## Background
A public purchasing body equips training centres and sheltered workshops for light assembly. One job keeps coming back: an even ring of adhesive on a round part. Laid by hand, the rings are uneven and waste glue. The body invites tenders for a benchtop rotary glue dispensing machine, 200 a year. Operators change often. Local technicians do the service with hand tools and buy spares from the open trade.

## Goals
- Rings of 50 to 100 mm diameter on parts up to 120 mm across and 100 mm high, weighing up to 1 kg with their fixture.
- The part turns at up to 200 rpm.
- A 0.8 mm bead round a 100 mm ring in 4 s.
- The nozzle can be set to 0.1 mm in three directions, over at least 40 mm each. This is done once per batch.
- At least 40 mm of clearance opens under the nozzle for loading.
- A new cartridge does not disturb the nozzle's setting.

## Constraints
- Adhesive: thin, up to 1 Pa s, anaerobic, so it cures against plain metal.
- Cartridge: 237 ml, 43 mm across, 226 mm long, 45 mm flange, 1/4 NPT outlet. Tips have Luer lock hubs.
- Supplies: 230 V; air at 0.5 MPa, 0.7 MPa at most.
- A stop or a mains failure shuts off the glue and lifts the nozzle. An air failure shuts off the glue.
- No closing gap that a finger can enter may press with over 150 N (IEC 61010-1).
- It stands at a 10° tilt in any setting.
- One person carries it: 12 kg at most.
- The base, with knobs and connections, stands on 300 by 450 mm of bench. Parts above it may overhang.
- Price aim: €2,900, which leaves about €1,700 for parts and labour.
- The maker is a small machine shop with two fitters and no money for moulds or dies.

## Design

## What one ring asks for

- **Turning.** A 1 kg disc 120 mm across has ½ × 1 × 0.06² = 0.0018 kg m². Reaching 200 rpm (21 rad/s) in 0.2 s takes 0.19 N m.
- **Glue.** The bead holds π/4 × 0.8² × 314 = 158 mm³, so 4 s needs 40 mm³/s.
- **Cartridge.** If the pressure control fails, 0.7 MPa acts on a 40.3 mm bore: 1,276 mm² × 0.7 = 893 N.
- **Hands.** The nozzle comes down where fingers load parts, so its force counts as much as its speed.

## Where the money goes

| Choice | Taken | Alternative | Why it loses |
|---|---|---|---|
| Setting the nozzle | Three hand screws on a swinging arm | Three motor axes | Three motors, drivers and sets of switches for a job done once per batch; the price aim rules them out |
| Turning the table | Stepper beside the spindle, 3:1 belt | Motor under the spindle | 50 mm of bearing stack, 24 mm of shaft and coupling and 40 mm of motor make 114 mm; the box has 87 inside |
| Stopping the glue | Pinched hose | Needle valve | Its metal stem stands in anaerobic glue |
| Stopping the glue | Pinched hose | Air pressure alone | About 0.3 m of glue stands over the tip, 3 kPa, and thin glue drips |
| Lifting the nozzle | Air slide | Hand lever | It does not rise on a stop |

## A table that turns slowly without jerks

A 0.42 N m stepper drives the spindle through 20 and 60 tooth pulleys. At half its holding torque it gives 0.21 × 3 = 0.63 N m. The belt's 26 N on a 19.1 mm pitch radius limits running to 0.5 N m, against the 0.19 needed. The motor turns at 600 rpm for 200 at the table.

Two 6001 bearings sit 39 mm apart in one turned housing. Its neck rises through the cover, under the 54 mm table, so spilt glue runs off outside.

## Putting the needle over the ring

A 25 × 2 mm stainless post carries a slit arm, which one screw clamps at the height and angle wanted. Loosened, that screw alone would let arm and head drop on to the hands below, so the arm rests on a clamp collar on the post. To lower the arm, move the collar first, with the arm still clamped, then hold the arm up while its screw is loosened and let it down on to the collar with both hands. Once the arm is raised and clamped, bring the collar up under it again. The arm rises 110 mm from the setting drawn. That takes the needle from 37 to 147 mm above the table, enough for a 100 mm part.

Three dovetail slides follow, each with 50 mm of travel and an M6 screw: 1 mm a turn, so 0.1 mm is 36° of knob. With the arm left alone and the head at 15°, they place the needle 15 to 77 mm from the table's axis. All three share one dovetail, end block, screw and gib, so those pieces run in batches of 600 a year.

A knuckle leans the head from upright to 20°.

## A head that comes down gently

The slide is a bought twin-rod cylinder with two 16 mm bores and 50 mm of stroke. At full pressure it would press down with 402 mm² × 0.5 = 201 N, over the limit. A reducer locked at 0.1 MPa feeds that side only: 40 N, plus about 14 N of weight, is 54 N.

Upwards the rods leave 302 mm², so 0.7 MPa pulls with 211 N. The gap that closes on that stroke is therefore shut by two side guards and a sheet behind the carriage plate.

## Holding 893 N round a plastic cartridge

The cartridge drops in from the top and stands on a 4 mm steel seat. Two ties carry the seat from a collar on the barrel: 447 N each on 2.5 × 2 mm is 89 MPa. The seat's bending governs: 447 N × 19.5 mm / 61.3 mm³ = 142 MPa, under the 205 at which 304 yields. The cap is a union nut that draws a sealed plug down on the flange. Air acts on the cartridge's own plunger, so there is no ram to build.

## Pinching thin glue

A 10 mm pen cylinder pushes a rounded ridge on to a 2 × 1 mm hose. The ridge stops 0.75 mm from the floor of the hose's guide, which squeezes the two 0.5 mm walls by a quarter. A heel on the block sets that stop. With no air, a spring shuts the hose: 0.9 N/mm × 17.5 mm = 16 N. Beyond the cartridge, the glue touches only hoses, plastic fittings and the throwaway tip, which is plastic too.

## Pieces and how they are made

At 200 a year nothing pays for a mould or die.

| Pieces | Material | Process | What it asks of the shape |
|---|---|---|---|
| Tray, cover, insert | Steel DC01, 1.5 mm | Laser, brake, powder | Straight folds |
| Deck | 6061-T6, 8 mm | Laser, then milled | Both registers in one set-up |
| Motor plate, window guard, outriggers | 5052-H32 | Laser; outriggers tapped | Flat |
| Bearing housing, post socket | 6061-T6 | Turned | Bore and register in one chucking |
| Spindle, table, feed screws | Stainless 303 | Turned | Flats and cross holes follow on the mill |
| Post | Stainless 304 | Sawn, ground, polished | Plain tube |
| Arm, slides, end blocks | 6061-T6 | Milled, hard anodised | Room for the dovetail cutter |
| Gibs | Brass C360 | Sawn strip | One section |
| Knuckle, plates, yoke block, drop bar, clamp | 6061-T6 | Milled; knuckle, back plate and yoke block anodised | Holes from few sides |
| Barrel, cap, plug, collar, tip sleeve | 6061-T6 | Turned | Thread reliefs in cap, collar and sleeve |
| Seat, ties, bracket, side guards | Stainless 304 | Laser; ties welded to seat | Flat |
| Valve frame; pinch block | 6061-T6; brass C360 | Milled, nickel plated | Round inside corners |

Motor, cylinders, solenoid valves, regulator, 24 V supply, switches and fittings are catalogue parts, which also gives technicians their spares. The control board is not: a catalogue controller must replace it, or the buyer be asked.

## Air, wires and the stop

The solenoid valves of slide and pinch valve rest with the safe outlet live: head up, hose shut. The red button cuts the 24 V to coils and motor driver, so a stop and a mains failure end alike. The panel regulator ends at 0.4 MPa, with a safety valve at 0.45.

One 6 mm and four 4 mm hoses rise inside the post with the sensor lead. Three of the hoses have spare loops in the box, which pay out when the arm goes up.

## Building it and changing glue

1. Screw outriggers and feet under the tray, fit it out, then set the deck on its pillars with table drive and post.
2. Clamp the collar to the post. Build the trims on the arm, set it down on the collar and clamp it.
3. Add slide, holder and valve, then pull the hoses.
4. Slide the cover on from the front, its slot passing the post, and lower it over the housing's neck. Fit the table last.

For a new cartridge, undo the hose nut, elbow and cap, pull the plug and push the cartridge up. No setting screw is touched.

## Check against the brief

- **Rings and parts:** met; 30 to 154 mm by the trims alone, 147 mm of height, 123 with the head upright, for parts of 100.
- **1 kg, 200 rpm:** met on torque, 0.5 against 0.19 N m.
- **Bead in 4 s:** to be tested; the estimate is 22 mm³/s per 0.1 MPa at 1 Pa s, so about 0.18 MPa.
- **Setting:** travel met, 50 mm for the 40 asked. The 0.1 mm is to be tested with the plastic needle, which is softer than steel, approaching from one side.
- **Loading clearance:** met; 50 × cos 20° = 47 mm at the steepest lean, against 40.
- **Cartridge change, cartridge and tip fit:** fit met: 43 mm in a 43.6 mm bore, flange 45 in 45.6, 1/4 NPT elbow, Luer lock. That tightening the cap leaves the needle within 0.1 mm is to be tested.
- **Anaerobic glue:** met as to metal, which it nowhere touches; the TPE hose must be tested for swelling. A steel needle would be plain metal in the glue, so the throwaway tip has a polypropylene one in its plastic hub, 1.3 mm across with a 0.9 mm bore.
- **Stop and failures:** lift met for a stop and a mains failure, 151 N against 14 N of weight; that 39 + 16 = 55 N then shuts the hose is to be tested. With no air, the spring's 16 N on the hose is to be tested too, and the head sinks slowly on its throttles.
- **Supplies:** 230 V met. Air fittings, regulator and reducer are rated for 1 MPa; the manifold with its solenoid valves, the cylinders, throttles and ejector are to be tested at 0.7.
- **150 N:** met going down, 54 N, while the reducer works. Stuck open at 0.7 MPa, it allows 402 × 0.7 + 14 = 295 N, so a relief valve under 0.33 MPa must be added to its line; the guards are to be tested with a finger probe.
- **10° tilt:** to be tested. The worst setting has the arm at its highest and the head swung out to the right. By estimate the centre of mass is then 207 mm up. With the rear feet at the box's edges it would lie 38 mm inside the line of the right-hand feet, only just over 10°. Two 5 mm outriggers under the tray therefore carry these feet past the rear wall and both sides. That makes it 51 mm, and 51 / 207 is the slope of 14°.
- **Mass:** met, about 9.6 of 12 kg by estimate.
- **Bench space:** met, 290 by 389 mm with the outriggers, of 300 by 450; that leaves 95 mm behind the rear wall for plugs and air hose. The rear trim knob overhangs the silencers by about 75 mm at the end of its travel, so the machine cannot stand against a wall.
- **Price:** not costed; parts and the two fitters' hours must be worked out against the €1,700 before release. Hand trims, shared slide parts, folded sheet and catalogue parts serve it.

One more weak spot: with the head leaned 15°, a corner of the valve frame hangs 1 mm below the needle's end, 41 mm outboard. A 50 mm ring leaves it outside a 120 mm part (25 + 41 = 66 mm), but the needle cannot reach into a deep, wide recess.


design.py (build123d, millimetres) builds the pieces and their assembly, and ends with product, the parts list, where each made piece names the folder of its shop programs. Its other words: bodies: what moves as one, the first standing still; joins: how the copies of a body hold; joints: a tree, each at 0 in the pose drawn; stops: copies that meet at the end of a range; couples: gears, screws, belts and cables; springs: their two ends; cables: drawn only; order: each copy with the way it comes from, and how far; show: about six seconds of the product at work; in_place: wound, tied or threaded where it sits; carries: the load of its use; yearly: how many are made in a year; spec: the ratings, loads, sizes and flows of such a product; turn: leaves its place by turning; lead: screwed in along its way; drives: what moves each axis; tools: tool points with their payload. Part 1 of 5:

FILE: design.py
"""Benchtop rotary glue dispenser: control box with a stepper-driven table, post, three trims, tilting air slide, cartridge holder and pinch valve."""

import math

from build123d import *


# ---------------------------------------------------------------- sizes
PITCH = {3: 0.5, 4: 0.7, 5: 0.8, 6: 1}  # ISO 261 coarse threads
CLEAR = {3: 3.4, 4: 4.5, 5: 5.5, 6: 6.6}  # ISO 273 clearance holes
SINK = {4: 8, 5: 10}  # counterbores for ISO 4762 heads
FLAT_HEAD = 2.24  # an ISO 10642 head, in diameters
CLINCH_HOLE = {3: 4.2, 4: 5.4, 5: 6.4}  # for self-clinching nuts and standoffs
PIPE_D, PIPE_PITCH = 9.728, 0.907  # ISO 228 G1/8
DRILL_POINT = 0.3  # height of a 118 degree point, in diameters
SLIP = 0.04  # a spigot or shaft is this much under its bore
LEAD_IN = 0.5
DOWEL_D, DOWEL_IN = 3, 5  # ISO 8734 m6, and how far it goes into each piece
DOWEL_DRILL, DOWEL_SEAT, DOWEL_FIT = 2.8, 2.98, 3.02  # its holes: as drilled, reamed to press, reamed to slide
DOWEL_SLOT, DOWEL_LEAD = 3.8, 0.3  # the second dowel of a pair slides into a slot, which takes up 0.39 of error in their pitch; the holes' lead-in

# Box
BOX_W, BOX_D, BOX_TOP = 230, 330, 105
FOOT_D, FOOT_H, FOOT_SEAT = 30, 15, 4.2
SHEET, BEND_R, FILM = 1.5, 1.5, 0.5
FLOOR = FOOT_H + SHEET
PANEL_Y = 2  # the tray's walls stand this far inside the cover's ends
REAR_Y = BOX_D - PANEL_Y
WALL_W, WALL_TOP, WALL_CORNER = 226, 103.3, 2
LIP_X, LIP_TOP, LIP_Y, RELIEF = BOX_W / 2 - SHEET, 36, 10, 3  # side lips of the tray
COVER_SCREW_Y, COVER_SCREW_Z = (35, 165, 295), 28
FRONT_FOOT, FOOT_SOLE = (79, 21), 25
REAR_FOOT = (130, 320)  # the rear pair is straight-sided and stands on outriggers, past the box's edges: with the head swung aside and raised it bears a tilt of about 14 degrees
FEET = [(side * x, y) for x, y in (FRONT_FOOT, REAR_FOOT) for side in (-1, 1)]
OUTRIGGER, OUTRIGGER_T, OUTRIGGER_HOLES = [(64, 275), (108, 275), (145, 308), (145, 335), (115, 335), (64, 298)], 5, [(76, 286), (100, 292)]
REAR_FOOT_H, REAR_FOOT_SEAT = FOOT_H - OUTRIGGER_T, 5
FOOT_NUTS = [*FEET[:2], *[(side * x, y) for side in (-1, 1) for x, y in OUTRIGGER_HOLES]]  # in the floor, for the front feet and the outriggers
VENT_L, VENT_W = 30, 3
FLOOR_VENTS = [(20, 40 + 7 * k) for k in range(5)]
REAR_VENTS = [(x, 58 + 7 * k) for x in (25, 85) for k in range(5)]

# Front panel, as (x, z)
DISPLAY_AT, WINDOW = (-58.5, 72), (43, 27)
DISPLAY_HOLES = [(x, y) for x in (-26, 26) for y in (-16, 16)]
DISPLAY_GAP = 6
KEYS, KEY_D = [(-91.5 + 21.5 * k, 30) for k in range(4)], 12
GAUGE_AT, GAUGE_D = (22, 65), 40
TOGGLES, TOGGLE_D = [(0.5, 25), (22, 25)], 6
PURGE_AT, PURGE_D = (43.5, 25), 6
REGULATOR_AT, REGULATOR_D = (75.5, 43.5), 24
EJECTOR_AT, EJECTOR_D = (75.5, 78.5), 12
BUTTONS, BUTTON_D = [(96.5, 43), (96.5, 76.5)], 16  # on the cover, as (x, y): start, stop
PANEL_PLAY = 0.3  # a panel hole is this much over its unit
PANEL_T = SHEET + FILM

# Rear wall and floor
INLET_AT, INLET_CUT, INLET_SCREWS = (-65, 66), (27.5, 47.5), (-20, 20)  # IEC 60320 C14
PEDAL_AT, PEDAL_D = (-16, 66), 12
AIR_AT, AIR_D = (8, 31), 14
EXHAUSTS = [(-16, 35.5), (98, 42)]  # the manifold's and the ejector's used air leaves the box here
EARTH_AT, COVER_EARTH_AT, STUD_D = (-22, 295), (285, 80), 4  # studs in the floor (x, y) and in the cover's left side (y, z)
SUPPLY_AT, SUPPLY_SCREWS = (-66, 221), [(x, y) for x in (-31, 31) for y in (-37, 37)]
MANIFOLD_AT, MANIFOLD, MANIFOLD_HOLES = (38, 225), (80, 40, 28), [(-33, -10), (33, 10)]
STATIONS, SOLENOID_H, SOLENOID_HOLES = (-13, 6, 25), 27, [(-5, -14), (5, 14)]  # pinch valve, slide, feed
SOLENOID_W, FEED_PORTS, EXHAUST_PORT = 18, [(-18, 7), (-18, 20)], (-8, 19)  # as (y, z): the feed valve's inlet and vent, the manifold's exhaust
OUTLETS = [(x + dx, side, z) for x, side in zip(STATIONS, (1, 1, -1)) for dx, z in ((-4.5, 8), (4.5, 20))]  # a 5/2 valve's lower outlet is live with its coil off
PINCH_OUTLETS = (1, 0)  # to the pen cylinder's front port, which opens the hose, and to its rear port, which shuts it
BOARD_AT, BOARD, BOARD_T, BOARD_GAP = (-71, 105), (72, 100), 1.6, 8
BOARD_HOLES, BOARD_HOLE_D = [(x, y) for x in (-31, 31) for y in (-45, 45)], 3.2
SOCKET_PITCH, POWER_PITCH = 2.5, 3.96  # JST XH, and JST VH for the supply
SOCKETS = {  # on the board: middle (x, y) and number of pins; no plug fits another's socket
    "keys": (-13, -44, 8), "toggles": (13, -44, 7), "display": (-18, -33, 9), "cover": (20, -33, 5),
    "motor": (25, 18, 4), "valves": (13, 44, 6), "reed": (-5, 44, 2), "pedal": (28, 33, 3), "power": (-19, 44, 2)}
COVER_PLUG_AT, COVER_PLUG = (66, 22), (16, 13, 8)  # under the cover's front edge, where it is parted before the cover comes off

# Deck and table drive
TABLE_AT, POST_AT = (0, 109), (80, 299)
DECK_Z, DECK_T, DECK_SINK = 94, 8, 4.4
DECK_CORNERS = [(-32, 77), (40, 77), (108, 129), (108, 324), (24, 324), (-32, 180)]
DECK_HOLES = [(MANIFOLD_AT[0] + x + dx, MANIFOLD_AT[1] + y) for x in STATIONS for dx, y in SOLENOID_HOLES]  # the valves' screws come out through these
PILLARS, PILLAR_D, PILLAR_L, PILLAR_THREAD = [(-18, 165), (98, 150), (98, 255), (36, 312)], 12, DECK_Z - FLOOR, 12
BEARING_ID, BEARING_OD, BEARING_W = 12, 28, 8  # 6001
HOUSING_Z, HOUSING_D, HOUSING_PCD, NECK_D, NECK_TOP = 53, 54, 45, 34, 106.5
HOUSING_LIP, LIP_BORE, SPACER_L = 3, 24, 31
SEAT_D, WAIST_D = 12.005, 11.7  # the spindle's bearing seats, ground to k5, and the relief between them
BEARING_TOP = HOUSING_LIP + 2 * BEARING_W + SPACER_L  # over the housing's foot
BORE_GROOVE, SHAFT_GROOVE = (29.4, 1.3), (11.5, 1.1)  # DIN 472 28 and DIN 471 12
SPINDLE_Z, PULLEY_BORE, NOSE_D, NOSE_L, SPINDLE_COLLAR = 30, 8, 10, 8, 16
PULLEY_FLAT, NOSE_FLAT, PULLEY_L = 3.5, 4, 16  # flats, from the axis
TABLE_Z, TABLE_D, TABLE_T, BOSS_D, BOSS_H, TABLE_PCD = 108, 54, 7, 15, 8, 44
TABLE_SINK = 10  # the set screw's hole is tapped beyond this depth
TABLE_ANGLE = 78  # of the spindle's flats; the table's holes lie 45 degrees on
MOTOR_TEETH, SPINDLE_TEETH, BELT_TEETH, BELT_PITCH = 20, 60, 100, 2  # GT2
CENTRES = 58.61  # follows from the belt's length
MOTOR_HOLES, MOTOR_PILOT = 31, 22  # NEMA 17
MOTOR_PLATE_T, TENSION, KEY_HOLE = 3, 3, 8  # a key reaches the motor's screws through the floor

# Post and arm; the arm's frame lies on the post's axis, at its underside
POST_D, POST_WALL, POST_TOP = 25, 2, 383
POST_SLOT = POST_D + 2  # runs out to the cover's rear edge, so that the cover comes off past the post
INSERT_W, INSERT_NOSE, INSERT_LOW, INSERT_NOTCH = POST_SLOT - 0.6, 6, 90, 2  # the insert that closes it
INSERT_SCREWS = [(POST_AT[0] + x, 96) for x in (-7, 7)]  # in the rear wall, as (x, z)
SOCKET_Z, SOCKET_D, SOCKET_PCD, SPIGOT_D, SOCKET_LIP, SOCKET_SCREWS = 58, 50, 41, 30, 3, (10, 27)
POST_L = POST_TOP - SOCKET_Z - SOCKET_LIP
POST_COLLAR = (45, 15)  # diameter and height of the clamp collar that the arm rests on
ARM_Z, ARM_SWING = 251, -4
ARM_H, ARM_LEFT, ARM_STEP, ARM_RIGHT, ARM_CORNER = 22, -157, -55, 25, 3
SLIT, SAW_D, SAW_AT = 2, 80, (-4, 34)  # the slit ends in the arc of its saw, whose centre is (x, z)
PINCH_AT, PINCH_SINK = (18.5, 14), 5

# The three trims share one dovetail; x runs along it from the end block, z up from the rail's top.
# Dovetails, gibs, feed screws and thrust washers are greased at assembly with NLGI 2 lithium grease
SLIDE_W, DOVE_W, DOVE_H, JAW_H, PLAY = 40, 26, 6, 5.5, 0.05
FLANK = math.tan(math.radians(30))
DOVE_CUTTER, RUN_OUT_R = 16, 4.5
NOSE_TAPER, NOSE_RUN = 15, 3  # the flanks close in at a rail's start, to lead the carriage on
GIB_L, GIB_T, GIB_H, GIB_GAP, GIB_Z, GIB_SCREWS = 38, 3, 5, 0.3, -2.7, (-12, 12)
GIB_Y = DOVE_W / 2 + 2 * PLAY + (GIB_Z - PLAY) * FLANK
DIMPLE_D, DIMPLE_Y = 3.2, 2
FEED_D, FEED_Z, FEED_L, NUT_L = 6, 6, 58, 12
FEED_COLLAR, FEED_TAIL, FEED_FLAT, FEED_FLAT_SPAN = (9, 2), 24, 2.5, (-16, -10.5)  # the collar lies in the recess on the end block's outer side, so the head hangs on it
THRUST, THRUST_RECESS, FEED_BORE, KNOB_GAP = (10, 1), (10.5, 3), 6.1, 0.5  # a bronze washer lies in a recess on each side of the end block
SHIM = 0.5  # under the inner washer; picked at assembly, in steps of 0.1, so that the clip enters with less than 0.1 of end play
CLIP_RECESS = THRUST_RECESS[1] + SHIM
CLIP_GROOVE, CLIP_D, CLIP_T = (4, 0.75), 9, 0.7  # DIN 6799 4
END_T, END_LOW, END_HIGH, END_HOLES = 10, -13, 13, [(-6.5, -7.5), (6.5, -7.5)]
END_DOWELS = [(-15, -9.5), (15, -9.5)]
TRAVEL, X_BACK, Z_BACK, Y_BACK = 50, 29, 18, 30  # each carriage stands so far from its end block
RAIL_Z, SADDLE_TOP, SADDLE_JAWS = 13, 11, 43
SADDLE_L = ARM_STEP - ARM_LEFT - TRAVEL
COLUMN_X, COLUMN_Y, COLUMN_L = -107, -1, 90
COLUMN_T = SLIDE_W / 2 + COLUMN_Y
COLUMN_TOP = RAIL_Z + SADDLE_TOP + COLUMN_L
SIDE_Z = COLUMN_TOP - Z_BACK - SLIDE_W / 2
SIDE_X, SIDE_T, SIDE_FRONT, SIDE_RAIL = -80, 10, -68, -36  # the rail's top and the plate's thickness, front and the rail's front
CROSS_BACK, CROSS_LEG = 53, 13
SIDE_BACK = COLUMN_Y + CROSS_BACK + Y_BACK
STOP_AT, STOP_THREAD = CROSS_BACK + JAW_H + TRAVEL + 2.75, 7  # the head of an M3 screw ends the Y trim

# Head; its frame lies on the tilt axis, z along the holder
HEAD_X, PIVOT_Y, PIVOT_Z, TILT = -118, -57, 73, 15
TILT_RANGE, LOCK_R, SIDE_SINK, PIVOT_SINK, PIVOT_BORE = (0, 20), 16, 5, 13, 6.1
KNUCKLE_X, KNUCKLE_Y, KNUCKLE_Z = (-20, SIDE_X + DOVE_H - HEAD_X), (-10, 9), (-10, 24)
KNUCKLE_HOLES, KNUCKLE_DOWELS = [(x, z) for x in (-12, 12) for z in (-2, 16)], [(0, -5), (0, 19)]
BACK_W, BACK_T, BACK_TOP = 54, 8, 138
CYLINDER_W, CYLINDER_T, CYLINDER_Z, STROKE = 54, 21, (57, 159), 50
CYLINDER_Y = KNUCKLE_Y[0] - BACK_T - CYLINDER_T / 2
CYLINDER_HOLES, PORTS_Z, REED_Z = [(x, z) for x in (-22, 22) for z in (82, 127)], (63, 146), 88
GUARD_Y, GUARD_Z, GUARD_SCREWS = (-39, -10.2), (-4, 56.5), [(-14, 30), (-14, 50)]  # closes the sides of the gap between yoke and cylinder
YOKE_Z, YOKE_T, YOKE_HOLES, YOKE_END_HOLES = 2, 8, (-5.5, 5.5), (-20, 20)
YOKE_W, YOKE_Y = CYLINDER_W - 1, (CYLINDER_Y - CYLINDER_T / 2 - 1, CYLINDER_Y + CYLINDER_T / 2 - 1)
BLOCK_Z, BLOCK_SINK, BLOCK_THREAD = (-24, YOKE_Z - YOKE_T / 2), 9, 14  # the block under the yoke widens the carriage's seat
SCREEN_W, SCREEN_T, SCREEN_Z = 62, 1, (BLOCK_Z[0], 30)  # shuts the plate's windows from behind, so that no finger gets over the yoke
PLATE_W, PLATE_T, PLATE_Z, PLATE_CORNER = 73, 6, (-25, 93), 6
PLATE_Y = YOKE_Y[0] - SCREEN_T - PLATE_T  # its front face
EYES, EYE = [(-19.5, 5), (19.5, 5)], (38, 18)  # windows in the carriage plate
BAR_W, BAR_T, BAR_Z, BAR_SCREW_Z = 32, 6, (-103, 11), -19
BAR_HOLES, BAR_DOWELS, BAR_DOWEL_L = [(x, z) for z in (YOKE_Z, BAR_SCREW_Z) for x in YOKE_HOLES], [(x, BAR_SCREW_Z) for x in (-12.5, 12.5)], 20
HOLDER_Y = -84
CLAMP_Z, CLAMP_H, CLAMP_W, CLAMP_GAP, CLAMP_HOLES = 70, 23, 72, 1.5, (-22, 22)
STRAP_T, STRAP_R, STRAP_FLAT, WING_X, WING_THREAD, LAP_PLAY = 24, 29, 28, 29.5, 13, 0.1
HINGE_X, HINGE_R, HINGE_PIN, PIN_SEAT, LAP, CLAMP_FILLET = -37, 5.5, 4, 3.97, (-28, 9.5), 4.2

# Cartridge holder, along the head's z. The cartridge drops in from the top onto the seat, and the cap draws the plug down on its rim.
# It is the industrial cartridge of 8 fl oz (237 ml, Semco pattern), filled with thin glue of up to 1 Pa s. The air acts on its own plunger, to feed and to suck back
CARTRIDGE_D, SHOULDER_Z, SEAT_Z = 43, -51, -64
CARTRIDGE_L, CARTRIDGE_BORE, CARTRIDGE_RIM, NOZZLE = 226, 40.3, (45, 1.5), (19, 9)  # length over all, bore, flange and neck of that cartridge
NPT_D, NPT_PITCH, NPT_L = 13.6, 1.411, 8  # 1/4 NPT in its neck
CARTRIDGE_TOP = SEAT_Z - NOZZLE[1] + CARTRIDGE_L
TAKE_UP = 5  # the cap clamps a cartridge that is so much longer or shorter
BARREL_D, BARREL_Z, BARREL_L = 48, 55, 140
BARREL_BORE, RIM_BORE, RIM_DEPTH = 43.6, 45.6, 50  # the cartridge's flange passes down the wider part
BAND_D, HOLDER_PITCH, HOLDER_THREAD_L, THREAD_LEAD = 50, 1, 14, 0.7  # M50 x 1 on a band under the cap, and M48 x 1 in the collar
MOUTH_PLAY, BORE_RELIEF = 0.2, (0.4, 3)  # so far the mouths of cap and collar and their thread reliefs are over the thread; the relief's width
CAP_Z, CAP_D, CAP_H, CAP_SKIRT, CROWN_D, CROWN_H = 173, 53, 31, 10, 40, 5
PLUG_PLAY, PLUG_FLANGE, PLUG_SPIGOT, PLUG_WAIST, PLUG_THREAD = 0.2, (45, 3), 12, 26, 10  # a spool, which reaches from the cap down to the rim
PLUG_SEAL = (36.2, 3.3, 3.5)  # groove for an O-ring 36 x 2.5: diameter, width, place
PLUNGER_H = 11
COLLAR_Z, COLLAR_D, COLLAR_H, COLLAR_CONE, COLLAR_TOP_D, COLLAR_FLATS = 32, 55, 37, 19.5, 49.8, (53, 11)
COLLAR_BORE, COLLAR_MOUTH = 44, 2
TIE_Z, TIE_W, TIE_T, TIE_EYE, TIE_TAIL = 39, 2.5, 2, (9, 4.2), 10
TIE_HEAD = (10, 4)  # bears under the seat and is welded to it, so that ties and seat are one stirrup
SEAT_DISC, SEAT_T, SEAT_HOLE, SEAT_EARS, SEAT_SLOT = 43, 4, 20, (14, 60), 4  # with the two ties it bears 890 N at 7 bar

# Pinch valve; its frame lies under the pen cylinder, z along it, x toward the tip's side
VALVE_AT, VALVE_ANGLE, VALVE_SWING = (-40.5, -122), 30, 5
BRACKET_T, BRACKET_W, BRACKET_TOP, BRACKET_LEG = 3, 31, -83, (-0.5, -43)
BRACKET_SCREWS, BRACKET_EYE = [(-10.5, -93.5), (10.5, -93.5)], 15.5
BRACKET_EYES = [(1, -106), (-1, -124.5), (-15.5, -134.5), (-32, -143)]
FRAME_T, FRAME_CORNER = 16, 2.5  # round inside corners
FRAME_LEFT, SPINE, SHIN = -22.5, -12.5, -17.5
TOP_BAR, ANVIL, FOOT_BAR = (15.5, 0, -5), (16, -38, -42), (19, -64.5, -69.5)  # right end, top, bottom
FRAME_HOLES, GUIDE_Z = [(-17, -6), (-17, -37.5)], -29
FRAME_BEVEL = 0.5
TIP_AT, TIP_END = (12, -3.5), -92
TIP_D, TIP_FORK = 6.5, 6.7  # the tip hangs in a Luer lock; a fork in the foot steadies it, and lets it out to the right
SLEEVE_D, SLEEVE_L = 7, 8  # under the anvil; it carries the Luer adapter, and squeezes the hose on its barb
SLEEVE_RELIEF, SLEEVE_TAP = (3.8, 1.2), 4.7
FITTING_D, GRIP_PLAY = 5, 0.1  # the thread of the glue line's fittings; their nuts are so much over the hose, and tight on it where a barb swells it
HOSE_D, HOSE_BORE, HOSE_BEND, COUPLER_AT = 2, 1, 4, (TIP_AT[0], 2)  # the coupler is screwed into the top bar
# The hose crosses the jaw's stroke in a guide on the anvil, through a closed eye on each side of the nip, and loops up through a notch in the bracket
HOSE_GUIDE_X, HOSE_GUIDE_Y, HOSE_GUIDE_TOP = (8, ANVIL[0]), (0, FRAME_T / 2), -32.5
NIP_Y, NIP_Z, NIP_W, NIP_CORNER = 3.5, -36, 4, 1.2
HOSE_EYE, EYE_LEAD, EYE_FLOOR, HOSE_NOTCH = 2.5, 0.3, NIP_Z + 0.1, 4
PEN_NOSE, PEN_PORTS, PEN_CAP, PEN_RINGS = 8, (6.5, 50), 13, (46, 49)
PEN_STROKE, PEN_PISTON = 10, (23, 28)
SPRING_WIRE, SPRING_D, SPRING_COILS, SPRING_FREE, SPRING_FITTED = 0.8, 8, 12, 39, 19  # in the cylinder: with no air it shuts the hose with 16 N
JAW_X, JAW_Y, JAW_Z, KEYWAY = (-11, 16.5), (-6, 4.5), (-22, -29.5), (4.2, 3)
JAW_PLATE_X, JAW_PLATE_Z, JAW_PLATE_T = (6.3, 15.3), (JAW_Z[1], -20.5), 1  # a grip to lift the jaw by when the hose is threaded; it ends at the jaw's underside
JAW_GROOVE, JAW_THREAD = (9.2, 0.5), 5  # the plate lies in a groove, which keeps it from turning
JAW_SCREW, JAW_SEAT = (sum(JAW_PLATE_X) / 2, sum(JAW_Z) / 2), JAW_Y[0] + JAW_GROOVE[1]
PINCH, SHUT_GAP, RIDGE_W = 2.5, 0.75, 2  # a round-nosed ridge squeezes the hose's walls by a quarter
HEEL_X, HEEL_Y = (-6.5, -3.5), (-1, JAW_Y[1])  # the heel lands at that squeeze, and balances the rod
RIDGE_H, HEEL_H = JAW_Z[1] - PINCH - NIP_Z - SHUT_GAP, JAW_Z[1] - PINCH - ANVIL[1]

UP, DOWN = (Align.CENTER, Align.CENTER, Align.MIN), (Align.CENTER, Align.CENTER, Align.MAX)
CUT = Mode.SUBTRACT
TOP, BOTTOM = Rot(0, 0, 0), Rot(180, 0, 0)  # turns that point z out of that face
FRONT, BACK, LEFT, RIGHT = Rot(90, 0, 0), Rot(-90, 0, 0), Rot(0, -90, 0), Rot(0, 90, 0)


# ---------------------------------------------------------------- features
def disc(d, z0, z1, mode=Mode.ADD):
    with Locations((0, 0, min(z0, z1))):
        Cylinder(d / 2, abs(z1 - z0), align=UP, mode=mode)


def block(xs, ys, zs, mode=Mode.ADD):
    """A box between two values on each axis; one number is a width about zero."""
    spans = [sorted(s) if isinstance(s, tuple) else (-s / 2, s / 2) for s in (xs, ys, zs)]
    with Locations(tuple((a + b) / 2 for a, b in spans)):
        Box(*(b - a for a, b in spans), mode=mode)


def prism(points, z0, z1, mode=Mode.ADD):
    add(Solid.extrude(Face(Wire.make_polygon([(x, y, z0) for x, y in points])), (0, 0, z1 - z0)), mode=mode)


def polar(r, angle):
    return r * math.cos(math.radians(angle)), r * math.sin(math.radians(angle))


def hexagon(across, z0, z1, mode=Mode.ADD):
    prism([polar(across / math.sqrt(3), 60 * k) for k in range(6)], z0, z1, mode)


def bolt_circle(d):
    return [polar(d / 2, 45 + 90 * k) for k in range(4)]


def drilled(d, depth):
    """A blind hole that ends in the drill's point."""
    disc(d, 0, -depth, CUT)
    with Locations((0, 0, -depth)):
        Cone(0, d / 2, d * DRILL_POINT, align=DOWN, mode=CUT)


def tapped(d, depth):
    """A blind thread, drilled three pitches deeper."""
    disc(d, 0, -depth, CUT)
    drilled(d - PITCH[d], depth + 3 * PITCH[d])


def dowel_hole(d, depth=DOWEL_IN):
    """Reamed blind, with room under the dowel."""
    countersunk(d, d + 2 * DOWEL_LEAD, depth + 1)
    drilled(DOWEL_DRILL, depth + 2)


def dowel_slot(places, out, over=0):
    """The outline of the slot for the second of two dowels, which points at the first."""
    with BuildSketch(Plane(places[1], Vector(places[1]) - Vector(places[0]), out)) as slot:
        SlotOverall(DOWEL_SLOT + 2 * over, DOWEL_FIT + 2 * over)
    return slot.sketch


def dowel_pair(places, out, depth=DOWEL_IN):
    """A reamed hole and a slot in the face that slides over two dowels; out is the way that this face looks."""
    with Locations(Plane(places[0], z_dir=out)):
        dowel_hole(DOWEL_FIT, depth)
    extrude(dowel_slot(places, out), -depth - 1, mode=CUT)
    extrude(dowel_slot(places, out, DOWEL_LEAD), -DOWEL_LEAD, taper=45, mode=CUT)


def counterbored(d, sink, depth):
    disc(SINK[d], 0, -sink, CUT)
    disc(CLEAR[d], 0, -depth, CUT)


def countersunk(d, head, depth):
    disc(d, 0, -depth, CUT)
    Cone(d / 2, head / 2, (head - d) / 2, align=DOWN, mode=CUT)


def chamfered(*corners):
    """The section of a round piece from its corners: (diameter, z) or (diameter, z, chamfer)."""
    points = []
    for k, (d, z, *size) in enumerate(corners):
        if not size:
            points.append((d, z))
        for other in (corners[k - 1], corners[(k + 1) % len(corners)]) * len(size):
            share = size[0] / math.hypot((other[0] - d) / 2, other[1] - z)
            points.append((d + (other[0] - d) * share, z + (other[1] - z) * share))
    return points


def turned(section):
    revolve(Face(Wire.make_polygon([(d / 2, 0, z) for d, z in section])), Axis.Z)


def corners_near(sketch, *points):
    return [sketch.vertices().sort_by_distance((*p, 0))[0] for p in points]


def arc_slot(centre, r, start, end, width, mode=Mode.ADD):
    SlotArc(Edge.make_three_point_arc(*[Vector(centre) + Vector(polar(r, a)) for a in (start, (start + end) / 2, end)]), width, mode=mode)


# ---------------------------------------------------------------- box
def panel_openings():
    """In the front wall and its overlay, as (x, z)."""
    with BuildSketch() as openings:
        with Locations(DISPLAY_AT):
            RectangleRounded(*WINDOW, 0.5)
        for places, d in ((KEYS, KEY_D), (TOGGLES, TOGGLE_D), ([PURGE_AT], PURGE_D), ([GAUGE_AT], GAUGE_D), ([REGULATOR_AT], REGULATOR_D), ([EJECTOR_AT], EJECTOR_D)):
            with Locations(*places):
                Circle((d + PANEL_PLAY) / 2)
    return openings.sketch


def front_openings():
    with BuildSketch() as openings:
        add(panel_openings())
        with Locations(DISPLAY_AT), Locations(*DISPLAY_HOLES):
            Circle(CLINCH_HOLE[3] / 2)
    return openings.sketch


def rear_openings():
    with BuildSketch() as openings:
        with Locations(INLET_AT):
            RectangleRounded(*INLET_CUT, 1)
            with Locations(*[(x, 0) for x in INLET_SCREWS]):
                Circle(CLINCH_HOLE[3] / 2)
        for places, d in (([PEDAL_AT], PEDAL_D), ([AIR_AT, *EXHAUSTS], AIR_D)):
            with Locations(*places):
                Circle((d + PANEL_PLAY) / 2)
        with Locations(*REAR_VENTS):
            SlotOverall(VENT_L, VENT_W)
        with Locations(*INSERT_SCREWS):
            Circle(CLINCH_HOLE[3] / 2)
        with Locations((POST_AT[0], WALL_TOP)):
            RectangleRounded(POST_SLOT, 2 * INSERT_NOTCH, 0.5)
    return openings.sketch


def floor_openings():
    with BuildSketch() as openings:
        for at, places, d in (((0, 0), FOOT_NUTS, CLINCH_HOLE[5]), ((0, 0), PILLARS, CLEAR[5]), (SUPPLY_AT, SUPPLY_SCREWS, CLEAR[3]),
                              (MANIFOLD_AT, MANIFOLD_HOLES, CLEAR[4]), (BOARD_AT, BOARD_HOLES, CLINCH_HOLE[3]), (EARTH_AT, [(0, 0)], STUD_D),
                              ((TABLE_AT[0] + CENTRES, TABLE_AT[1]), bolt_circle(MOTOR_HOLES * math.sqrt(2)), KEY_HOLE)):
            with Locations(at), Locations(*places):
                Circle(d / 2)
        with Locations(*FLOOR_VENTS):
            SlotOverall(VENT_L, VENT_W)
        with Locations(*[(side * LIP_X, y) for side in (-1, 1) for y in (LIP_Y - RELIEF / 2, BOX_D - LIP_Y + RELIEF / 2)]):
            SlotOverall(2 * (BEND_R + SHEET + RELIEF), RELIEF)
    return openings.sketch


def folded_u(left, right, base, tips):
    """The section of a sheet folded to a U, by its outside sizes."""
    way = math.copysign(1, tips - base)
    with BuildSketch() as section:
        for inset, mode in ((0, Mode.ADD), (SHEET, CUT)):
            with Locations(((left + right) / 2, tips)):
                RectangleRounded(right - left - 2 * inset, 2 * (abs(tips - base) - inset), BEND_R + SHEET - inset, mode=mode)
        with Locations(((left + right) / 2, tips + way * BOX_TOP)):
            Rectangle(2 * BOX_D, 2 * BOX_TOP, mode=CUT)
    return section.sketch


def make_tray():
    with BuildPart() as tray:
        extrude(Plane.YZ * folded_u(PANEL_Y, REAR_Y, FOOT_H, WALL_TOP), WALL_W / 2, both=True)
        fillet(tray.edges().filter_by(Axis.Y).group_by(Axis.Z)[-1], WALL_CORNER)
        block(BOX_W, (LIP_Y, BOX_D - LIP_Y), (FOOT_H, FLOOR), CUT)
        extrude(Plane.XZ.offset(-LIP_Y) * folded_u(-LIP_X, LIP_X, FOOT_H, LIP_TOP), BOX_D - 2 * LIP_Y, dir=(0, 1, 0))
        extrude(Plane.XY.offset(FOOT_H) * floor_openings(), SHEET, mode=CUT)
        extrude(Plane.XZ.offset(-PANEL_Y) * front_openings(), SHEET, dir=(0, 1, 0), mode=CUT)
        extrude(Plane.XZ.offset(-REAR_Y) * rear_openings(), SHEET, dir=(0, -1, 0), mode=CUT)
        with Locations(*[Pos(0, y, COVER_SCREW_Z) * RIGHT for y in COVER_SCREW_Y]):
            Cylinder(CLINCH_HOLE[4] / 2, BOX_W, mode=CUT)
    return tray.part


def make_outrigger():
    """Carries a rear foot outside the box; turned over, it serves the other side."""
    with BuildPart() as outrigger:
        with BuildSketch() as flat:
            Polygon(*OUTRIGGER, align=None)
            fillet(flat.vertices(), 6)
            with Locations(*OUTRIGGER_HOLES):
                Circle(CLEAR[5] / 2, mode=CUT)
            with Locations(REAR_FOOT):
                Circle(5 / 2, mode=CUT)
        extrude(amount=OUTRIGGER_T)
    return outrigger.part


def cover_openings():
    with BuildSketch() as openings:
        for places, d in (([TABLE_AT], NECK_D + 2), (BUTTONS, BUTTON_D + PANEL_PLAY)):
            with Locations(*places):
                Circle(d / 2)
        with Locations((POST_AT[0], BOX_D)):
            SlotCenterToCenter(2 * (BOX_D - POST_AT[1]), POST_SLOT, rotation=90)
    return openings.sketch


def make_cover():
    with BuildPart() as cover:
        extrude(Plane.XZ * folded_u(-BOX_W / 2, BOX_W / 2, BOX_TOP, FOOT_H), BOX_D, dir=(0, 1, 0))
        extrude(Plane.XY.offset(BOX_TOP) * cover_openings(), -SHEET, mode=CUT)
        block(2 * BOX_W, (OUTRIGGER[0][1], 2 * BOX_D), (0, FOOT_H + 1), CUT)  # clears the outriggers
        with Locations(*[Pos(0, y, COVER_SCREW_Z) * RIGHT for y in COVER_SCREW_Y]):
            Cylinder(CLEAR[4] / 2, BOX_W, mode=CUT)
        with Locations(Pos(-BOX_W / 2, *COVER_EARTH_AT) * RIGHT):
            disc(STUD_D, 0, SHEET, CUT)
    return cover.part


def make_cover_insert():
    """About the post's axis."""
    with BuildPart() as insert:
        extrude(Plane.YZ * folded_u(-POST_D, REAR_Y + SHEET - POST_AT[1], BOX_TOP, INSERT_LOW), INSERT_W / 2, both=True)
        block(POST_SLOT, (-POST_D, INSERT_NOSE), (INSERT_LOW, BOX_TOP), CUT)
        disc(POST_SLOT, INSERT_LOW, BOX_TOP, CUT)
        with Locations(*[Pos(x - POST_AT[0], REAR_Y - POST_AT[1], z) * BACK for x, z in INSERT_SCREWS]):
            disc(CLEAR[3], 0, SHEET, CUT)
    return insert.part


def make_overlay():
    with BuildPart() as overlay:
        with BuildSketch():
            with Locations((0, FLOOR + 1)):
                RectangleRounded(WALL_W - 2, WALL_TOP - FLOOR - 2, 1, align=(Align.CENTER, Align.MIN))
            add(panel_openings(), mode=CUT)
        extrude(amount=FILM)
    return overlay.part


def make_control_board():
    with BuildPart() as board:
        Box(*BOARD, BOARD_T, align=UP)
        with Locations(*BOARD_HOLES):
            Hole(BOARD_HOLE_D / 2)
    return board.part


# ---------------------------------------------------------------- deck, table drive and post
def deck_outline():
    with BuildSketch() as outline:
        Polygon(*DECK_CORNERS, align=None)
        fillet(outline.vertices(), 6)
    return outline.sketch


def make_deck():
    with BuildPart() as deck:
        extrude(deck_outline(), DECK_T)
        for at, bore, circle in ((TABLE_AT, NECK_D, HOUSING_PCD), (POST_AT, SPIGOT_D, SOCKET_PCD)):
            with Locations((*at, DECK_T)):
                Hole(bore / 2)
                with Locations(*bolt_circle(circle)):
                    counterbored(4, DECK_SINK, DECK_T)
        with Locations(*[(*at, DECK_T) for at in PILLARS]):
            counterbored(5, DECK_SINK, DECK_T)
        with Locations(*DECK_HOLES):
            Hole(KEY_HOLE / 2)
    return deck.part


PILLAR_SECTION = chamfered((0, 0), (PILLAR_D, 0, LEAD_IN), (PILLAR_D, PILLAR_L, LEAD_IN), (0, PILLAR_L))


def make_pillar():
    with BuildPart() as pillar:
        turned(PILLAR_SECTION)
        with Locations(BOTTOM, Pos(0, 0, PILLAR_L)):
            tapped(5, PILLAR_THREAD)
    return pillar.part


HOUSING_H, HOUSING_L = DECK_Z - HOUSING_Z, NECK_TOP - HOUSING_Z
HOUSING_SECTION = chamfered(
    (LIP_BORE, 0, LEAD_IN), (HOUSING_D, 0, LEAD_IN), (HOUSING_D, HOUSING_H, LEAD_IN), (NECK_D - SLIP, HOUSING_H), (NECK_D - SLIP, HOUSING_L, LEAD_IN),
    (BEARING_OD, HOUSING_L, LEAD_IN), (BEARING_OD, BEARING_TOP + BORE_GROOVE[1]), (BORE_GROOVE[0], BEARING_TOP + BORE_GROOVE[1]),
    (BORE_GROOVE[0], BEARING_TOP), (BEARING_OD, BEARING_TOP), (BEARING_OD, HOUSING_LIP), (LIP_BORE, HOUSING_LIP))


def make_bearing_housing():
    with BuildPart() as housing:
        turned(HOUSING_SECTION)
        with Locations(BOTTOM, Pos(0, 0, HOUSING_H)), Locations(*bolt_circle(HOUSING_PCD)):
            tapped(4, 10)
    return housing.part


SPACER_SECTION = chamfered((LIP_BORE, 0, 0.3), (BEARING_OD - 0.1, 0, 0.3), (BEARING_OD - 0.1, SPACER_L, 0.3), (LIP_BORE, SPACER_L, 0.3))


def make_bearing_spacer():
    with BuildPart() as spacer:
        turned(SPACER_SECTION)
    return spacer.part


JOURNAL_Z = HOUSING_Z - SPINDLE_Z
CLIP_Z, THRUST_Z, NOSE_Z = JOURNAL_Z + HOUSING_LIP, JOURNAL_Z + BEARING_TOP, TABLE_Z - SPINDLE_Z
WAIST = (CLIP_Z + BEARING_W + 1, THRUST_Z - BEARING_W - 1)
SPINDLE_SECTION = chamfered(
    (0, 0), (PULLEY_BORE - SLIP / 2, 0, LEAD_IN), (PULLEY_BORE - SLIP / 2, JOURNAL_Z), (SEAT_D, JOURNAL_Z, LEAD_IN),
    (SEAT_D, CLIP_Z - SHAFT_GROOVE[1]), (SHAFT_GROOVE[0], CLIP_Z - SHAFT_GROOVE[1]), (SHAFT_GROOVE[0], CLIP_Z), (SEAT_D, CLIP_Z),
    (SEAT_D, WAIST[0]), (WAIST_D, WAIST[0]), (WAIST_D, WAIST[1]), (SEAT_D, WAIST[1]),
    (SEAT_D, THRUST_Z), (SPINDLE_COLLAR, THRUST_Z, 0.3), (SPINDLE_COLLAR, NOSE_Z, 0.3), (NOSE_D - SLIP, NOSE_Z),
    (NOSE_D - SLIP, NOSE_Z + NOSE_L, LEAD_IN), (0, NOSE_Z + NOSE_L))
SPINDLE_FLATS = [(PULLEY_FLAT, (9, 16)), (NOSE_FLAT, (NOSE_Z + 1, NOSE_Z + NOSE_L))]


def make_spindle():
    with BuildPart() as spindle:
        turned(SPINDLE_SECTION)
        for x, span in SPINDLE_FLATS:
            block((x, NOSE_D), NOSE_D, span, CUT)
    return spindle.part


TABLE_BORE, TABLE_PILOT = NOSE_L + 1, NOSE_D - 1
TABLE_SECTION = chamfered(
    (NOSE_D, 0, LEAD_IN), (TABLE_D, 0, LEAD_IN), (TABLE_D, TABLE_T, LEAD_IN), (BOSS_D, TABLE_T), (BOSS_D, TABLE_T + BOSS_H, 1), (0, TABLE_T + BOSS_H),
    (0, TABLE_BORE + 0.5 + TABLE_PILOT * DRILL_POINT), (TABLE_PILOT, TABLE_BORE + 0.5), (TABLE_PILOT, TABLE_BORE), (NOSE_D, TABLE_BORE))


def make_table():
    with BuildPart() as table:
        turned(TABLE_SECTION)
        with Locations((0, 0, TABLE_T)), Locations(*bolt_circle(TABLE_PCD)):
            countersunk(4, 5, TABLE_T)  # M4 for the fixture
        with Locations(Pos(TABLE_D / 2, 0, TABLE_T / 2) * RIGHT):  # for the set screw
            disc(4, 0, -TABLE_D / 2, CUT)
            drilled(CLEAR[4], TABLE_SINK)
    return table.part


def make_motor_plate():
    with BuildPart() as plate:
        with BuildSketch():
            with Locations((CENTRES / 2, 0)):
                RectangleRounded(CENTRES + HOUSING_D, HOUSING_D, 6)
            Circle(LIP_BORE / 2, mode=CUT)
            with Locations(*bolt_circle(HOUSING_PCD)):
                Circle(CLEAR[4] / 2, mode=CUT)
            with Locations((CENTRES, 0)):  # slots to tighten the belt
                SlotCenterToCenter(TENSION, MOTOR_PILOT + 0.4, mode=CUT)
                with GridLocations(MOTOR_HOLES, MOTOR_HOLES, 2, 2):
                    SlotCenterToCenter(TENSION, CLEAR[3], mode=CUT)
        extrude(amount=MOTOR_PLATE_T)
    return plate.part


SOCKET_H, POST_BORE = DECK_Z - SOCKET_Z, POST_D - 2 * POST_WALL
SOCKET_SECTION = chamfered(
    (POST_BORE, 0, 1), (SOCKET_D, 0, LEAD_IN), (SOCKET_D, SOCKET_H, LEAD_IN), (SPIGOT_D - SLIP, SOCKET_H), (SPIGOT_D - SLIP, SOCKET_H + DECK_T, LEAD_IN),
    (POST_D, SOCKET_H + DECK_T, LEAD_IN), (POST_D, SOCKET_LIP), (POST_BORE, SOCKET_LIP))


def make_post_socket():
    with BuildPart() as socket:
        turned(SOCKET_SECTION)
        with Locations((0, 0, SOCKET_H)), Locations(*bolt_circle(SOCKET_PCD)):
            tapped(4, 10)
        with Locations(*[Pos(0, 0, z) * FRONT for z in SOCKET_SCREWS]):
            disc(6, 0, SOCKET_D / 2, CUT)
    return socket.part


POST_SECTION = chamfered((POST_BORE, 0, LEAD_IN), (POST_D - SLIP, 0, LEAD_IN), (POST_D - SLIP, POST_L, LEAD_IN), (POST_BORE, POST_L, LEAD_IN))


def make_post():
    with BuildPart() as post:
        turned(POST_SECTION)
    return post.part


# ---------------------------------------------------------------- arm and trims
ACROSS = Plane.YZ.location  # a section across a slide, drawn as (y, z)
ROOT = DOVE_W / 2 - DOVE_H * FLANK


def rail_nose():
    """The lead-in on both flanks, where the rail starts."""
    for side in (-1, 1):
        with Locations(Pos(NOSE_RUN, side * ROOT, 0) * Rot(0, 0, side * NOSE_TAPER) * ACROSS):
            prism([(0, -DOVE_H), (side * DOVE_H * FLANK, 0), (side * DOVE_H, 0), (side * DOVE_H, -DOVE_H)], -2 * NOSE_RUN, NOSE_RUN, CUT)


def dovetail_rail(length):
    with Locations(ACROSS):
        prism([(-DOVE_W / 2, 0), (-ROOT, -DOVE_H), (ROOT, -DOVE_H), (DOVE_W / 2, 0)], 0, length)
    rail_nose()


def way_sides(gib_side):
    """Where a carriage's two flanks meet the floor of its way."""
    half = DOVE_W / 2 + 2 * PLAY
    return -half - (GIB_T + GIB_GAP) * (gib_side < 0), half + (GIB_T + GIB_GAP) * (gib_side > 0)


def dovetail_way(length, gib_side, gib_at):
    """A carriage's way, the tapped holes for its gib screws, and its feed nut."""
    low, high = way_sides(gib_side)
    with Locations(ACROSS):
        prism([(low, PLAY), (low + DOVE_H * FLANK, PLAY - DOVE_H), (high - DOVE_H * FLANK, PLAY - DOVE_H), (high, PLAY)], 0, length, CUT)
        with Locations((0, FEED_Z)):
            disc(FEED_D, 0, length, CUT)
            with Locations((0, 0, length)):
                drilled(CLEAR[FEED_D], length - NUT_L)
    with Locations(*[Pos(gib_at + x, 0, GIB_Z) * (BACK if gib_side > 0 else FRONT) for x in GIB_SCREWS]):
        disc(3, 0, SLIDE_W / 2, CUT)


def end_block_holes(x=0, turn=LEFT):
    with Locations(*[Pos(x, y, z) * turn for y, z in END_HOLES]):
        tapped(4, 12)
    with Locations(*[Pos(x, y, z) * turn for y, z in END_DOWELS]):
        dowel_hole(DOWEL_SEAT)


def arm_outline():
    with BuildSketch() as outline:
        with Locations((ARM_LEFT, 0)):
            Rectangle(ARM_RIGHT - ARM_LEFT, SLIDE_W, align=(Align.MIN, Align.CENTER))
        fillet(outline.vertices().group_by(Axis.X)[-1], ARM_CORNER)
    return outline.sketch


def rail_shoulders():
    """The strips beside the arm's rail, which end in round corners at the step."""
    with BuildSketch() as strips:
        with Locations(*[(ARM_STEP, side * (DOVE_W + SLIDE_W / 2) / 2) for side in (-1, 1)]):
            RectangleRounded(ARM_STEP - ARM_LEFT + SLIDE_W / 2, SLIDE_W / 2, RUN_OUT_R, align=(Align.MAX, Align.CENTER))
    return strips.sketch


RUN_OUT = ARM_STEP - DOVE_CUTTER / 2 - 0.5


def make_arm():
    with BuildPart() as arm:
        extrude(arm_outline(), ARM_H)
        block((ARM_LEFT, ARM_STEP), SLIDE_W, (RAIL_Z, ARM_H), CUT)
        extrude(Plane.XY.offset(RAIL_Z) * rail_shoulders(), -DOVE_H, mode=CUT)
        for side in (-1, 1):  # the dovetail's flanks run out before the step
            with Locations((0, 0, RAIL_Z)), Locations(ACROSS):
                prism([(side * DOVE_W / 2, 0), (side * ROOT, -DOVE_H), (side * DOVE_W / 2, -DOVE_H)], ARM_LEFT, RUN_OUT, CUT)
            with Locations((RUN_OUT, side * (ROOT + DOVE_CUTTER / 2), RAIL_Z - DOVE_H)):
                Cone(DOVE_CUTTER / 2, DOVE_CUTTER / 2 - DOVE_H * FLANK, DOVE_H, align=UP, mode=CUT)
        with Locations(BOTTOM, Pos(0, 0, ARM_H)):
            countersunk(POST_D, POST_D + 2 * LEAD_IN, ARM_H)
        with Locations(Pos(SAW_AT[0], 0, SAW_AT[1]) * FRONT):
            Cylinder(SAW_D / 2, SLIT, mode=CUT)
        block((SAW_AT[0], ARM_RIGHT), SLIT, (0, ARM_H), CUT)
        with Locations(Pos(PINCH_AT[0], -SLIDE_W / 2, PINCH_AT[1]) * FRONT):
            counterbored(5, PINCH_SINK, SLIDE_W / 2)
            disc(5, 0, -SLIDE_W, CUT)
        with Locations((ARM_LEFT, 0, RAIL_Z)):
            rail_nose()
            end_block_holes()
    return arm.part


def clip_recess():
    """Open to the end block's top, where the clip goes in; drawn as (y, z)."""
    with BuildSketch() as recess:
        with Locations((0, END_HIGH)):
            SlotCenterToCenter(2 * (END_HIGH - FEED_Z), THRUST_RECESS[0], rotation=90)
    return recess.sketch


def make_end_block():
    with BuildPart() as end:
        block((-END_T, 0), SLIDE_W, (END_LOW, END_HIGH))
        extrude(ACROSS * clip_recess(), -CLIP_RECESS, mode=CUT)
        with Locations(Pos(-END_T, 0, FEED_Z) * LEFT):
            disc(THRUST_RECESS[0], 0, -THRUST_RECESS[1], CUT)
            with Locations((0, 0, -THRUST_RECESS[1])):
                countersunk(FEED_BORE, FEED_BORE + 0.6, END_T)
        with Locations(*[Pos(-END_T, y, z) * LEFT for y, z in END_HOLES]):
            counterbored(4, DECK_SINK, END_T)
        dowel_pair([(0, *at) for at in END_DOWELS], (1, 0, 0))
    return end.part


FEED_RELIEF, JOURNAL_D = (4.7, 2), FEED_D - SLIP
THRUST_FACES = (THRUST_RECESS[1] - END_T - THRUST[1], THRUST[1] - THRUST_RECESS[1])  # the washers' outer faces
COLLAR_SPAN = (THRUST_FACES[0] - FEED_COLLAR[1], THRUST_FACES[0])
GROOVE_SPAN = (THRUST_FACES[1], THRUST_FACES[1] + CLIP_GROOVE[1])
FEED_SECTION = chamfered(
    (0, -FEED_TAIL), (JOURNAL_D, -FEED_TAIL, LEAD_IN), (JOURNAL_D, COLLAR_SPAN[0]), (FEED_COLLAR[0], COLLAR_SPAN[0], 0.3), (FEED_COLLAR[0], COLLAR_SPAN[1], 0.3), (JOURNAL_D, COLLAR_SPAN[1]),
    (JOURNAL_D, GROOVE_SPAN[0]), (CLIP_GROOVE[0], GROOVE_SPAN[0]), (CLIP_GROOVE[0], GROOVE_SPAN[1]), (JOURNAL_D, GROOVE_SPAN[1]), (JOURNAL_D, 0),
    (FEED_RELIEF[0], 0), FEED_RELIEF, (FEED_D, FEED_RELIEF[1]), (FEED_D, FEED_L, 0.7), (0, FEED_L))


def make_feed_screw():
    with BuildPart() as screw:
        turned(FEED_SECTION)
        block((FEED_FLAT, FEED_D), FEED_D, FEED_FLAT_SPAN, CUT)
    return screw.part


GIB_SECTION = [(y + z * FLANK, z) for y, z in ((0, -GIB_H / 2), (GIB_T, -GIB_H / 2), (GIB_T, GIB_H / 2), (0, GIB_H / 2))]


def make_gib():
    with BuildPart() as gib:
        with Locations(ACROSS):
            prism(GIB_SECTION, -GIB_L / 2, GIB_L / 2)
        with Locations(*[Pos(x, DIMPLE_Y, 0) * BACK for x in GIB_SCREWS]):
            disc(DIMPLE_D, 0, GIB_T, CUT)
    return gib.part


COLUMN_HOLES, COLUMN_DOWELS = [[(COLUMN_X - ARM_LEFT - X_BACK + y, COLUMN_Y + z) for y, z in places] for places in (END_HOLES, END_DOWELS)]


def make_saddle():
    """The X carriage."""
    with BuildPart() as saddle:
        block((0, SADDLE_L), SLIDE_W, (-JAW_H, SADDLE_TOP))
        block((SADDLE_JAWS, SADDLE_L), SLIDE_W, (-JAW_H, PLAY), CUT)
        dovetail_way(SADDLE_L, -1, SADDLE_JAWS / 2)
        with Locations(*[Pos(*at, PLAY) * BOTTOM for at in COLUMN_HOLES]):
            counterbored(4, DECK_SINK, SADDLE_TOP)
        dowel_pair([(*at, SADDLE_TOP) for at in COLUMN_DOWELS], (0, 0, 1))
    return saddle.part


def make_column():
    with BuildPart() as column:
        block((0, COLUMN_L), SLIDE_W, (-COLUMN_T, -DOVE_H))
        dovetail_rail(COLUMN_L)
        end_block_holes()
        end_block_holes(COLUMN_L, RIGHT)
    return column.part


CROSS_X = SIDE_X - COLUMN_X
DOWNWARD, FORWARD = Plane((0, 0, 0), (0, 0, -1), (0, 1, 0)).location, Plane((0, 0, 0), (0, -1, 0), (-1, 0, 0)).location


def cross_outline():
    with BuildSketch() as outline:
        knee = (CROSS_X - CROSS_LEG, CROSS_LEG)
        Polygon((-SLIDE_W / 2, -JAW_H), (CROSS_X + JAW_H, -JAW_H), (CROSS_X + JAW_H, CROSS_BACK), (knee[0], CROSS_BACK), knee, (-SLIDE_W / 2, CROSS_LEG), align=None)
        fillet(corners_near(outline, knee), 9)
    return outline.sketch

def make_cross_block():
    """Rides on the column and guides the side plate."""
    with BuildPart() as cross:
        extrude(cross_outline(), SLIDE_W / 2, both=True)
        with Locations(Pos(0, 0, SLIDE_W / 2) * DOWNWARD):
            dovetail_way(SLIDE_W, 1, SLIDE_W / 2)
        with Locations(Pos(CROSS_X, CROSS_BACK, 0) * FORWARD):
            dovetail_way(CROSS_BACK + JAW_H, 1, CROSS_BACK / 2)
    return cross.part


SIDE_L, SIDE_RAIL_L = SIDE_BACK - SIDE_FRONT, SIDE_BACK - SIDE_RAIL
SIDE_PIVOT = (SIDE_BACK - PIVOT_Y, PIVOT_Z - SIDE_Z)


def lock_slot(width):
    """The tilt's lock screw meets its ends."""
    short = math.degrees((CLEAR[5] - 5) / 2 / LOCK_R)
    with BuildSketch() as slot:
        arc_slot(SIDE_PIVOT, LOCK_R, 90 + TILT_RANGE[0] + short, 90 + TILT_RANGE[1] - short, width)
    return slot.sketch


def make_side_plate():
    outside = -DOVE_H - SIDE_T
    with BuildPart() as plate:
        block((0, SIDE_L), SLIDE_W, (outside, -DOVE_H))
        dovetail_rail(SIDE_RAIL_L)
        end_block_holes()
        with Locations((STOP_AT, 0, 0)):
            tapped(3, STOP_THREAD)
        with Locations(Pos(*SIDE_PIVOT, outside) * BOTTOM):
            disc(PIVOT_SINK, 0, -SIDE_SINK, CUT)
            with Locations((0, 0, -SIDE_SINK)):
                countersunk(PIVOT_BORE, PIVOT_BORE + 0.6, SIDE_T)
        for width, depth in ((CLEAR[5], SIDE_T), (SINK[5], SIDE_SINK)):
            extrude(Plane.XY.offset(outside) * lock_slot(width), depth, dir=(0, 0, 1), mode=CUT)
    return plate.part


# ---------------------------------------------------------------- head
def make_knuckle():
    with BuildPart() as knuckle:
        block(KNUCKLE_X, KNUCKLE_Y, KNUCKLE_Z)
        for z, d in ((0, 6), (LOCK_R, 5)):
            with Locations(Pos(KNUCKLE_X[1], 0, z) * RIGHT):
                tapped(d, 14)
        with Locations(*[Pos(x, KNUCKLE_Y[0], z) * FRONT for x, z in KNUCKLE_HOLES]):
            tapped(4, 10)
        with Locations(*[Pos(x, KNUCKLE_Y[0], z) * FRONT for x, z in KNUCKLE_DOWELS]):
            dowel_hole(DOWEL_SEAT)
    return knuckle.part


def strip(width, span, corner):
    with BuildSketch() as outline:
        with Locations((0, sum(span) / 2)):
            RectangleRounded(width, span[1] - span[0], corner)
    return outline.sketch


def back_outline():
    return strip(BACK_W, (KNUCKLE_Z[0], BACK_TOP), 3)


GUARD_THREAD = 6
GUARD_HOLES = [Pos(side * BACK_W / 2, z, KNUCKLE_Y[0] - y) * turn for side, turn in ((-1, LEFT), (1, RIGHT)) for y, z in GUARD_SCREWS]


def make_back_plate():
    with BuildPart() as plate:
        extrude(back_outline(), BACK_T)
        with Locations(*[(*at, BACK_T) for at in KNUCKLE_HOLES], *[Pos(*at, 0) * BOTTOM for at in CYLINDER_HOLES]):
            counterbored(4, DECK_SINK, BACK_T)
        dowel_pair(KNUCKLE_DOWELS, (0, 0, -1), BACK_T)
        with Locations(*GUARD_HOLES):
            tapped(3, GUARD_THREAD)
    return plate.part


def make_finger_guard():
    with BuildPart() as guard:
        with BuildSketch():
            with Locations((sum(GUARD_Y) / 2, 0)):
                add(strip(GUARD_Y[1] - GUARD_Y[0], GUARD_Z, 2))
            with Locations(*GUARD_SCREWS):
                Circle(CLEAR[3] / 2, mode=CUT)
        extrude(amount=SHEET)
    return guard.part


BLOCK_DOWEL_IN = BAR_DOWEL_L - BAR_T - PLATE_T - SCREEN_T
BLOCK_SCREWS = [Pos(x, CYLINDER_Y, BLOCK_Z[0]) * BOTTOM for x in YOKE_END_HOLES]


def make_yoke_block():
    with BuildPart() as seat:
        block(YOKE_W, YOKE_Y, BLOCK_Z)
        with Locations(*BLOCK_SCREWS):
            counterbored(4, BLOCK_SINK, BLOCK_Z[1] - BLOCK_Z[0])
        with Locations(*[Pos(x, YOKE_Y[0], BAR_SCREW_Z) * FRONT for x in YOKE_HOLES]):
            tapped(4, BLOCK_THREAD)
        with Locations(*[Pos(x, YOKE_Y[0], z) * FRONT for x, z in BAR_DOWELS]):
            dowel_hole(DOWEL_SEAT, BLOCK_DOWEL_IN)
    return seat.part


def make_window_guard():
    with BuildPart() as guard:
        with BuildSketch():
            add(strip(SCREEN_W, SCREEN_Z, 2))
            for places, d in ((BAR_HOLES, CLEAR[4]), (BAR_DOWELS, CLEAR[3])):
                with Locations(*places):
                    Circle(d / 2, mode=CUT)
        extrude(amount=SCREEN_T)
    return guard.part


def carriage_outline():
    with BuildSketch() as outline:
        add(strip(PLATE_W, PLATE_Z, PLATE_CORNER))
        with Locations(*EYES):
            SlotOverall(*EYE, rotation=90, mode=CUT)
    return outline.sketch


def make_carriage_plate():
    with BuildPart() as plate:
        extrude(carriage_outline(), PLATE_T)
        with Locations(*BAR_HOLES):
            Hole(CLEAR[4] / 2)
        dowel_pair(BAR_DOWELS, (0, 0, -1), PLATE_T)
        with Locations(*[Pos(x, CLAMP_Z + CLAMP_H / 2, 0) * BOTTOM for x in CLAMP_HOLES]):
            countersunk(CLEAR[5], FLAT_HEAD * 5, PLATE_T)
    return plate.part


def bar_outline():
    return strip(BAR_W, BAR_Z, 2)


def make_drop_bar():
    with BuildPart() as bar:
        extrude(bar_outline(), BAR_T)
        with Locations(*[(*at, BAR_T) for at in BAR_HOLES]):
            countersunk(CLEAR[4], FLAT_HEAD * 4, BAR_T)
        dowel_pair(BAR_DOWELS, (0, 0, -1), BAR_T)
        with Locations(*BRACKET_SCREWS):
            Hole(4 / 2)
    return bar.part


def clamp_outline(side):
    """Half of the barrel's clamp with its knuckle: 1 the block, -1 the strap."""
    depth = PLATE_Y - HOLDER_Y if side > 0 else STRAP_T
    with BuildSketch() as outline:
        Rectangle(CLAMP_W, 2 * depth)
        Circle(STRAP_R)
        with Locations((0, side * (CLAMP_GAP / 2 - CLAMP_W))):
            Rectangle(2 * CLAMP_W, 2 * CLAMP_W, mode=CUT)
        with Locations((HINGE_X, 0)):
            Circle(HINGE_R)
        fillet(corners_near(outline, (-CLAMP_W / 2, side * HINGE_R), (HINGE_X + HINGE_R, 0)), CLAMP_FILLET)
        if side < 0:
            with Locations((0, -STRAP_FLAT)):
                Rectangle(CLAMP_W, STRAP_R, align=(Align.CENTER, Align.MAX), mode=CUT)
            fillet(corners_near(outline, (-STRAP_R / 2, -depth), (STRAP_R / 2, -depth)), CLAMP_FILLET)
        Circle(BARREL_D / 2, mode=CUT)
    return outline.sketch


def clamp_lap(side):
    """Room for the other half's knuckle."""
    with BuildSketch() as lap:
        with Locations((LAP[0] - CLAMP_H / 2, side * (LAP[1] - CLAMP_H / 2))):
            RectangleRounded(CLAMP_H, CLAMP_H, CLAMP_FILLET)
    return lap.sketch


def make_clamp_block():
    with BuildPart() as clamp:
        extrude(clamp_outline(1), CLAMP_H, dir=(0, 0, 1))
        extrude(Plane.XY.offset(CLAMP_H / 2) * clamp_lap(1), CLAMP_H, mode=CUT)
        with Locations((HINGE_X, 0, CLAMP_H / 2)):
            countersunk(PIN_SEAT, HINGE_PIN + 0.6, CLAMP_H)
        with Locations(Pos(WING_X, CLAMP_GAP / 2, CLAMP_H / 2) * FRONT):
            tapped(5, WING_THREAD)
        with Locations(*[Pos(x, PLATE_Y - HOLDER_Y, CLAMP_H / 2) * BACK for x in CLAMP_HOLES]):
            tapped(5, 12)
    return clamp.part


def make_clamp_strap():
    with BuildPart() as strap:
        extrude(clamp_outline(-1), CLAMP_H, dir=(0, 0, 1))
        extrude(clamp_lap(-1), CLAMP_H / 2 + LAP_PLAY, mode=CUT)
        with Locations((HINGE_X, 0)):
            Hole(HINGE_PIN / 2 + LAP_PLAY)
        with Locations(Pos(WING_X, 0, CLAMP_H / 2) * FRONT):
            disc(CLEAR[5], 0, STRAP_T, CUT)
    return strap.part


# ---------------------------------------------------------------- cartridge holder
BAND_Z, RIM_FLOOR = BARREL_L - HOLDER_THREAD_L, BARREL_L - RIM_DEPTH
BARREL_SECTION = chamfered(
    (BARREL_BORE, 0, 0.3), (BARREL_D, 0, THREAD_LEAD), (BARREL_D, BAND_Z), (BAND_D, BAND_Z, THREAD_LEAD), (BAND_D, BARREL_L, THREAD_LEAD),
    (RIM_BORE, BARREL_L, LEAD_IN), (RIM_BORE, RIM_FLOOR), (BARREL_BORE, RIM_FLOOR - 1))


def make_barrel():
    with BuildPart() as barrel:
        turned(BARREL_SECTION)
    return barrel.part
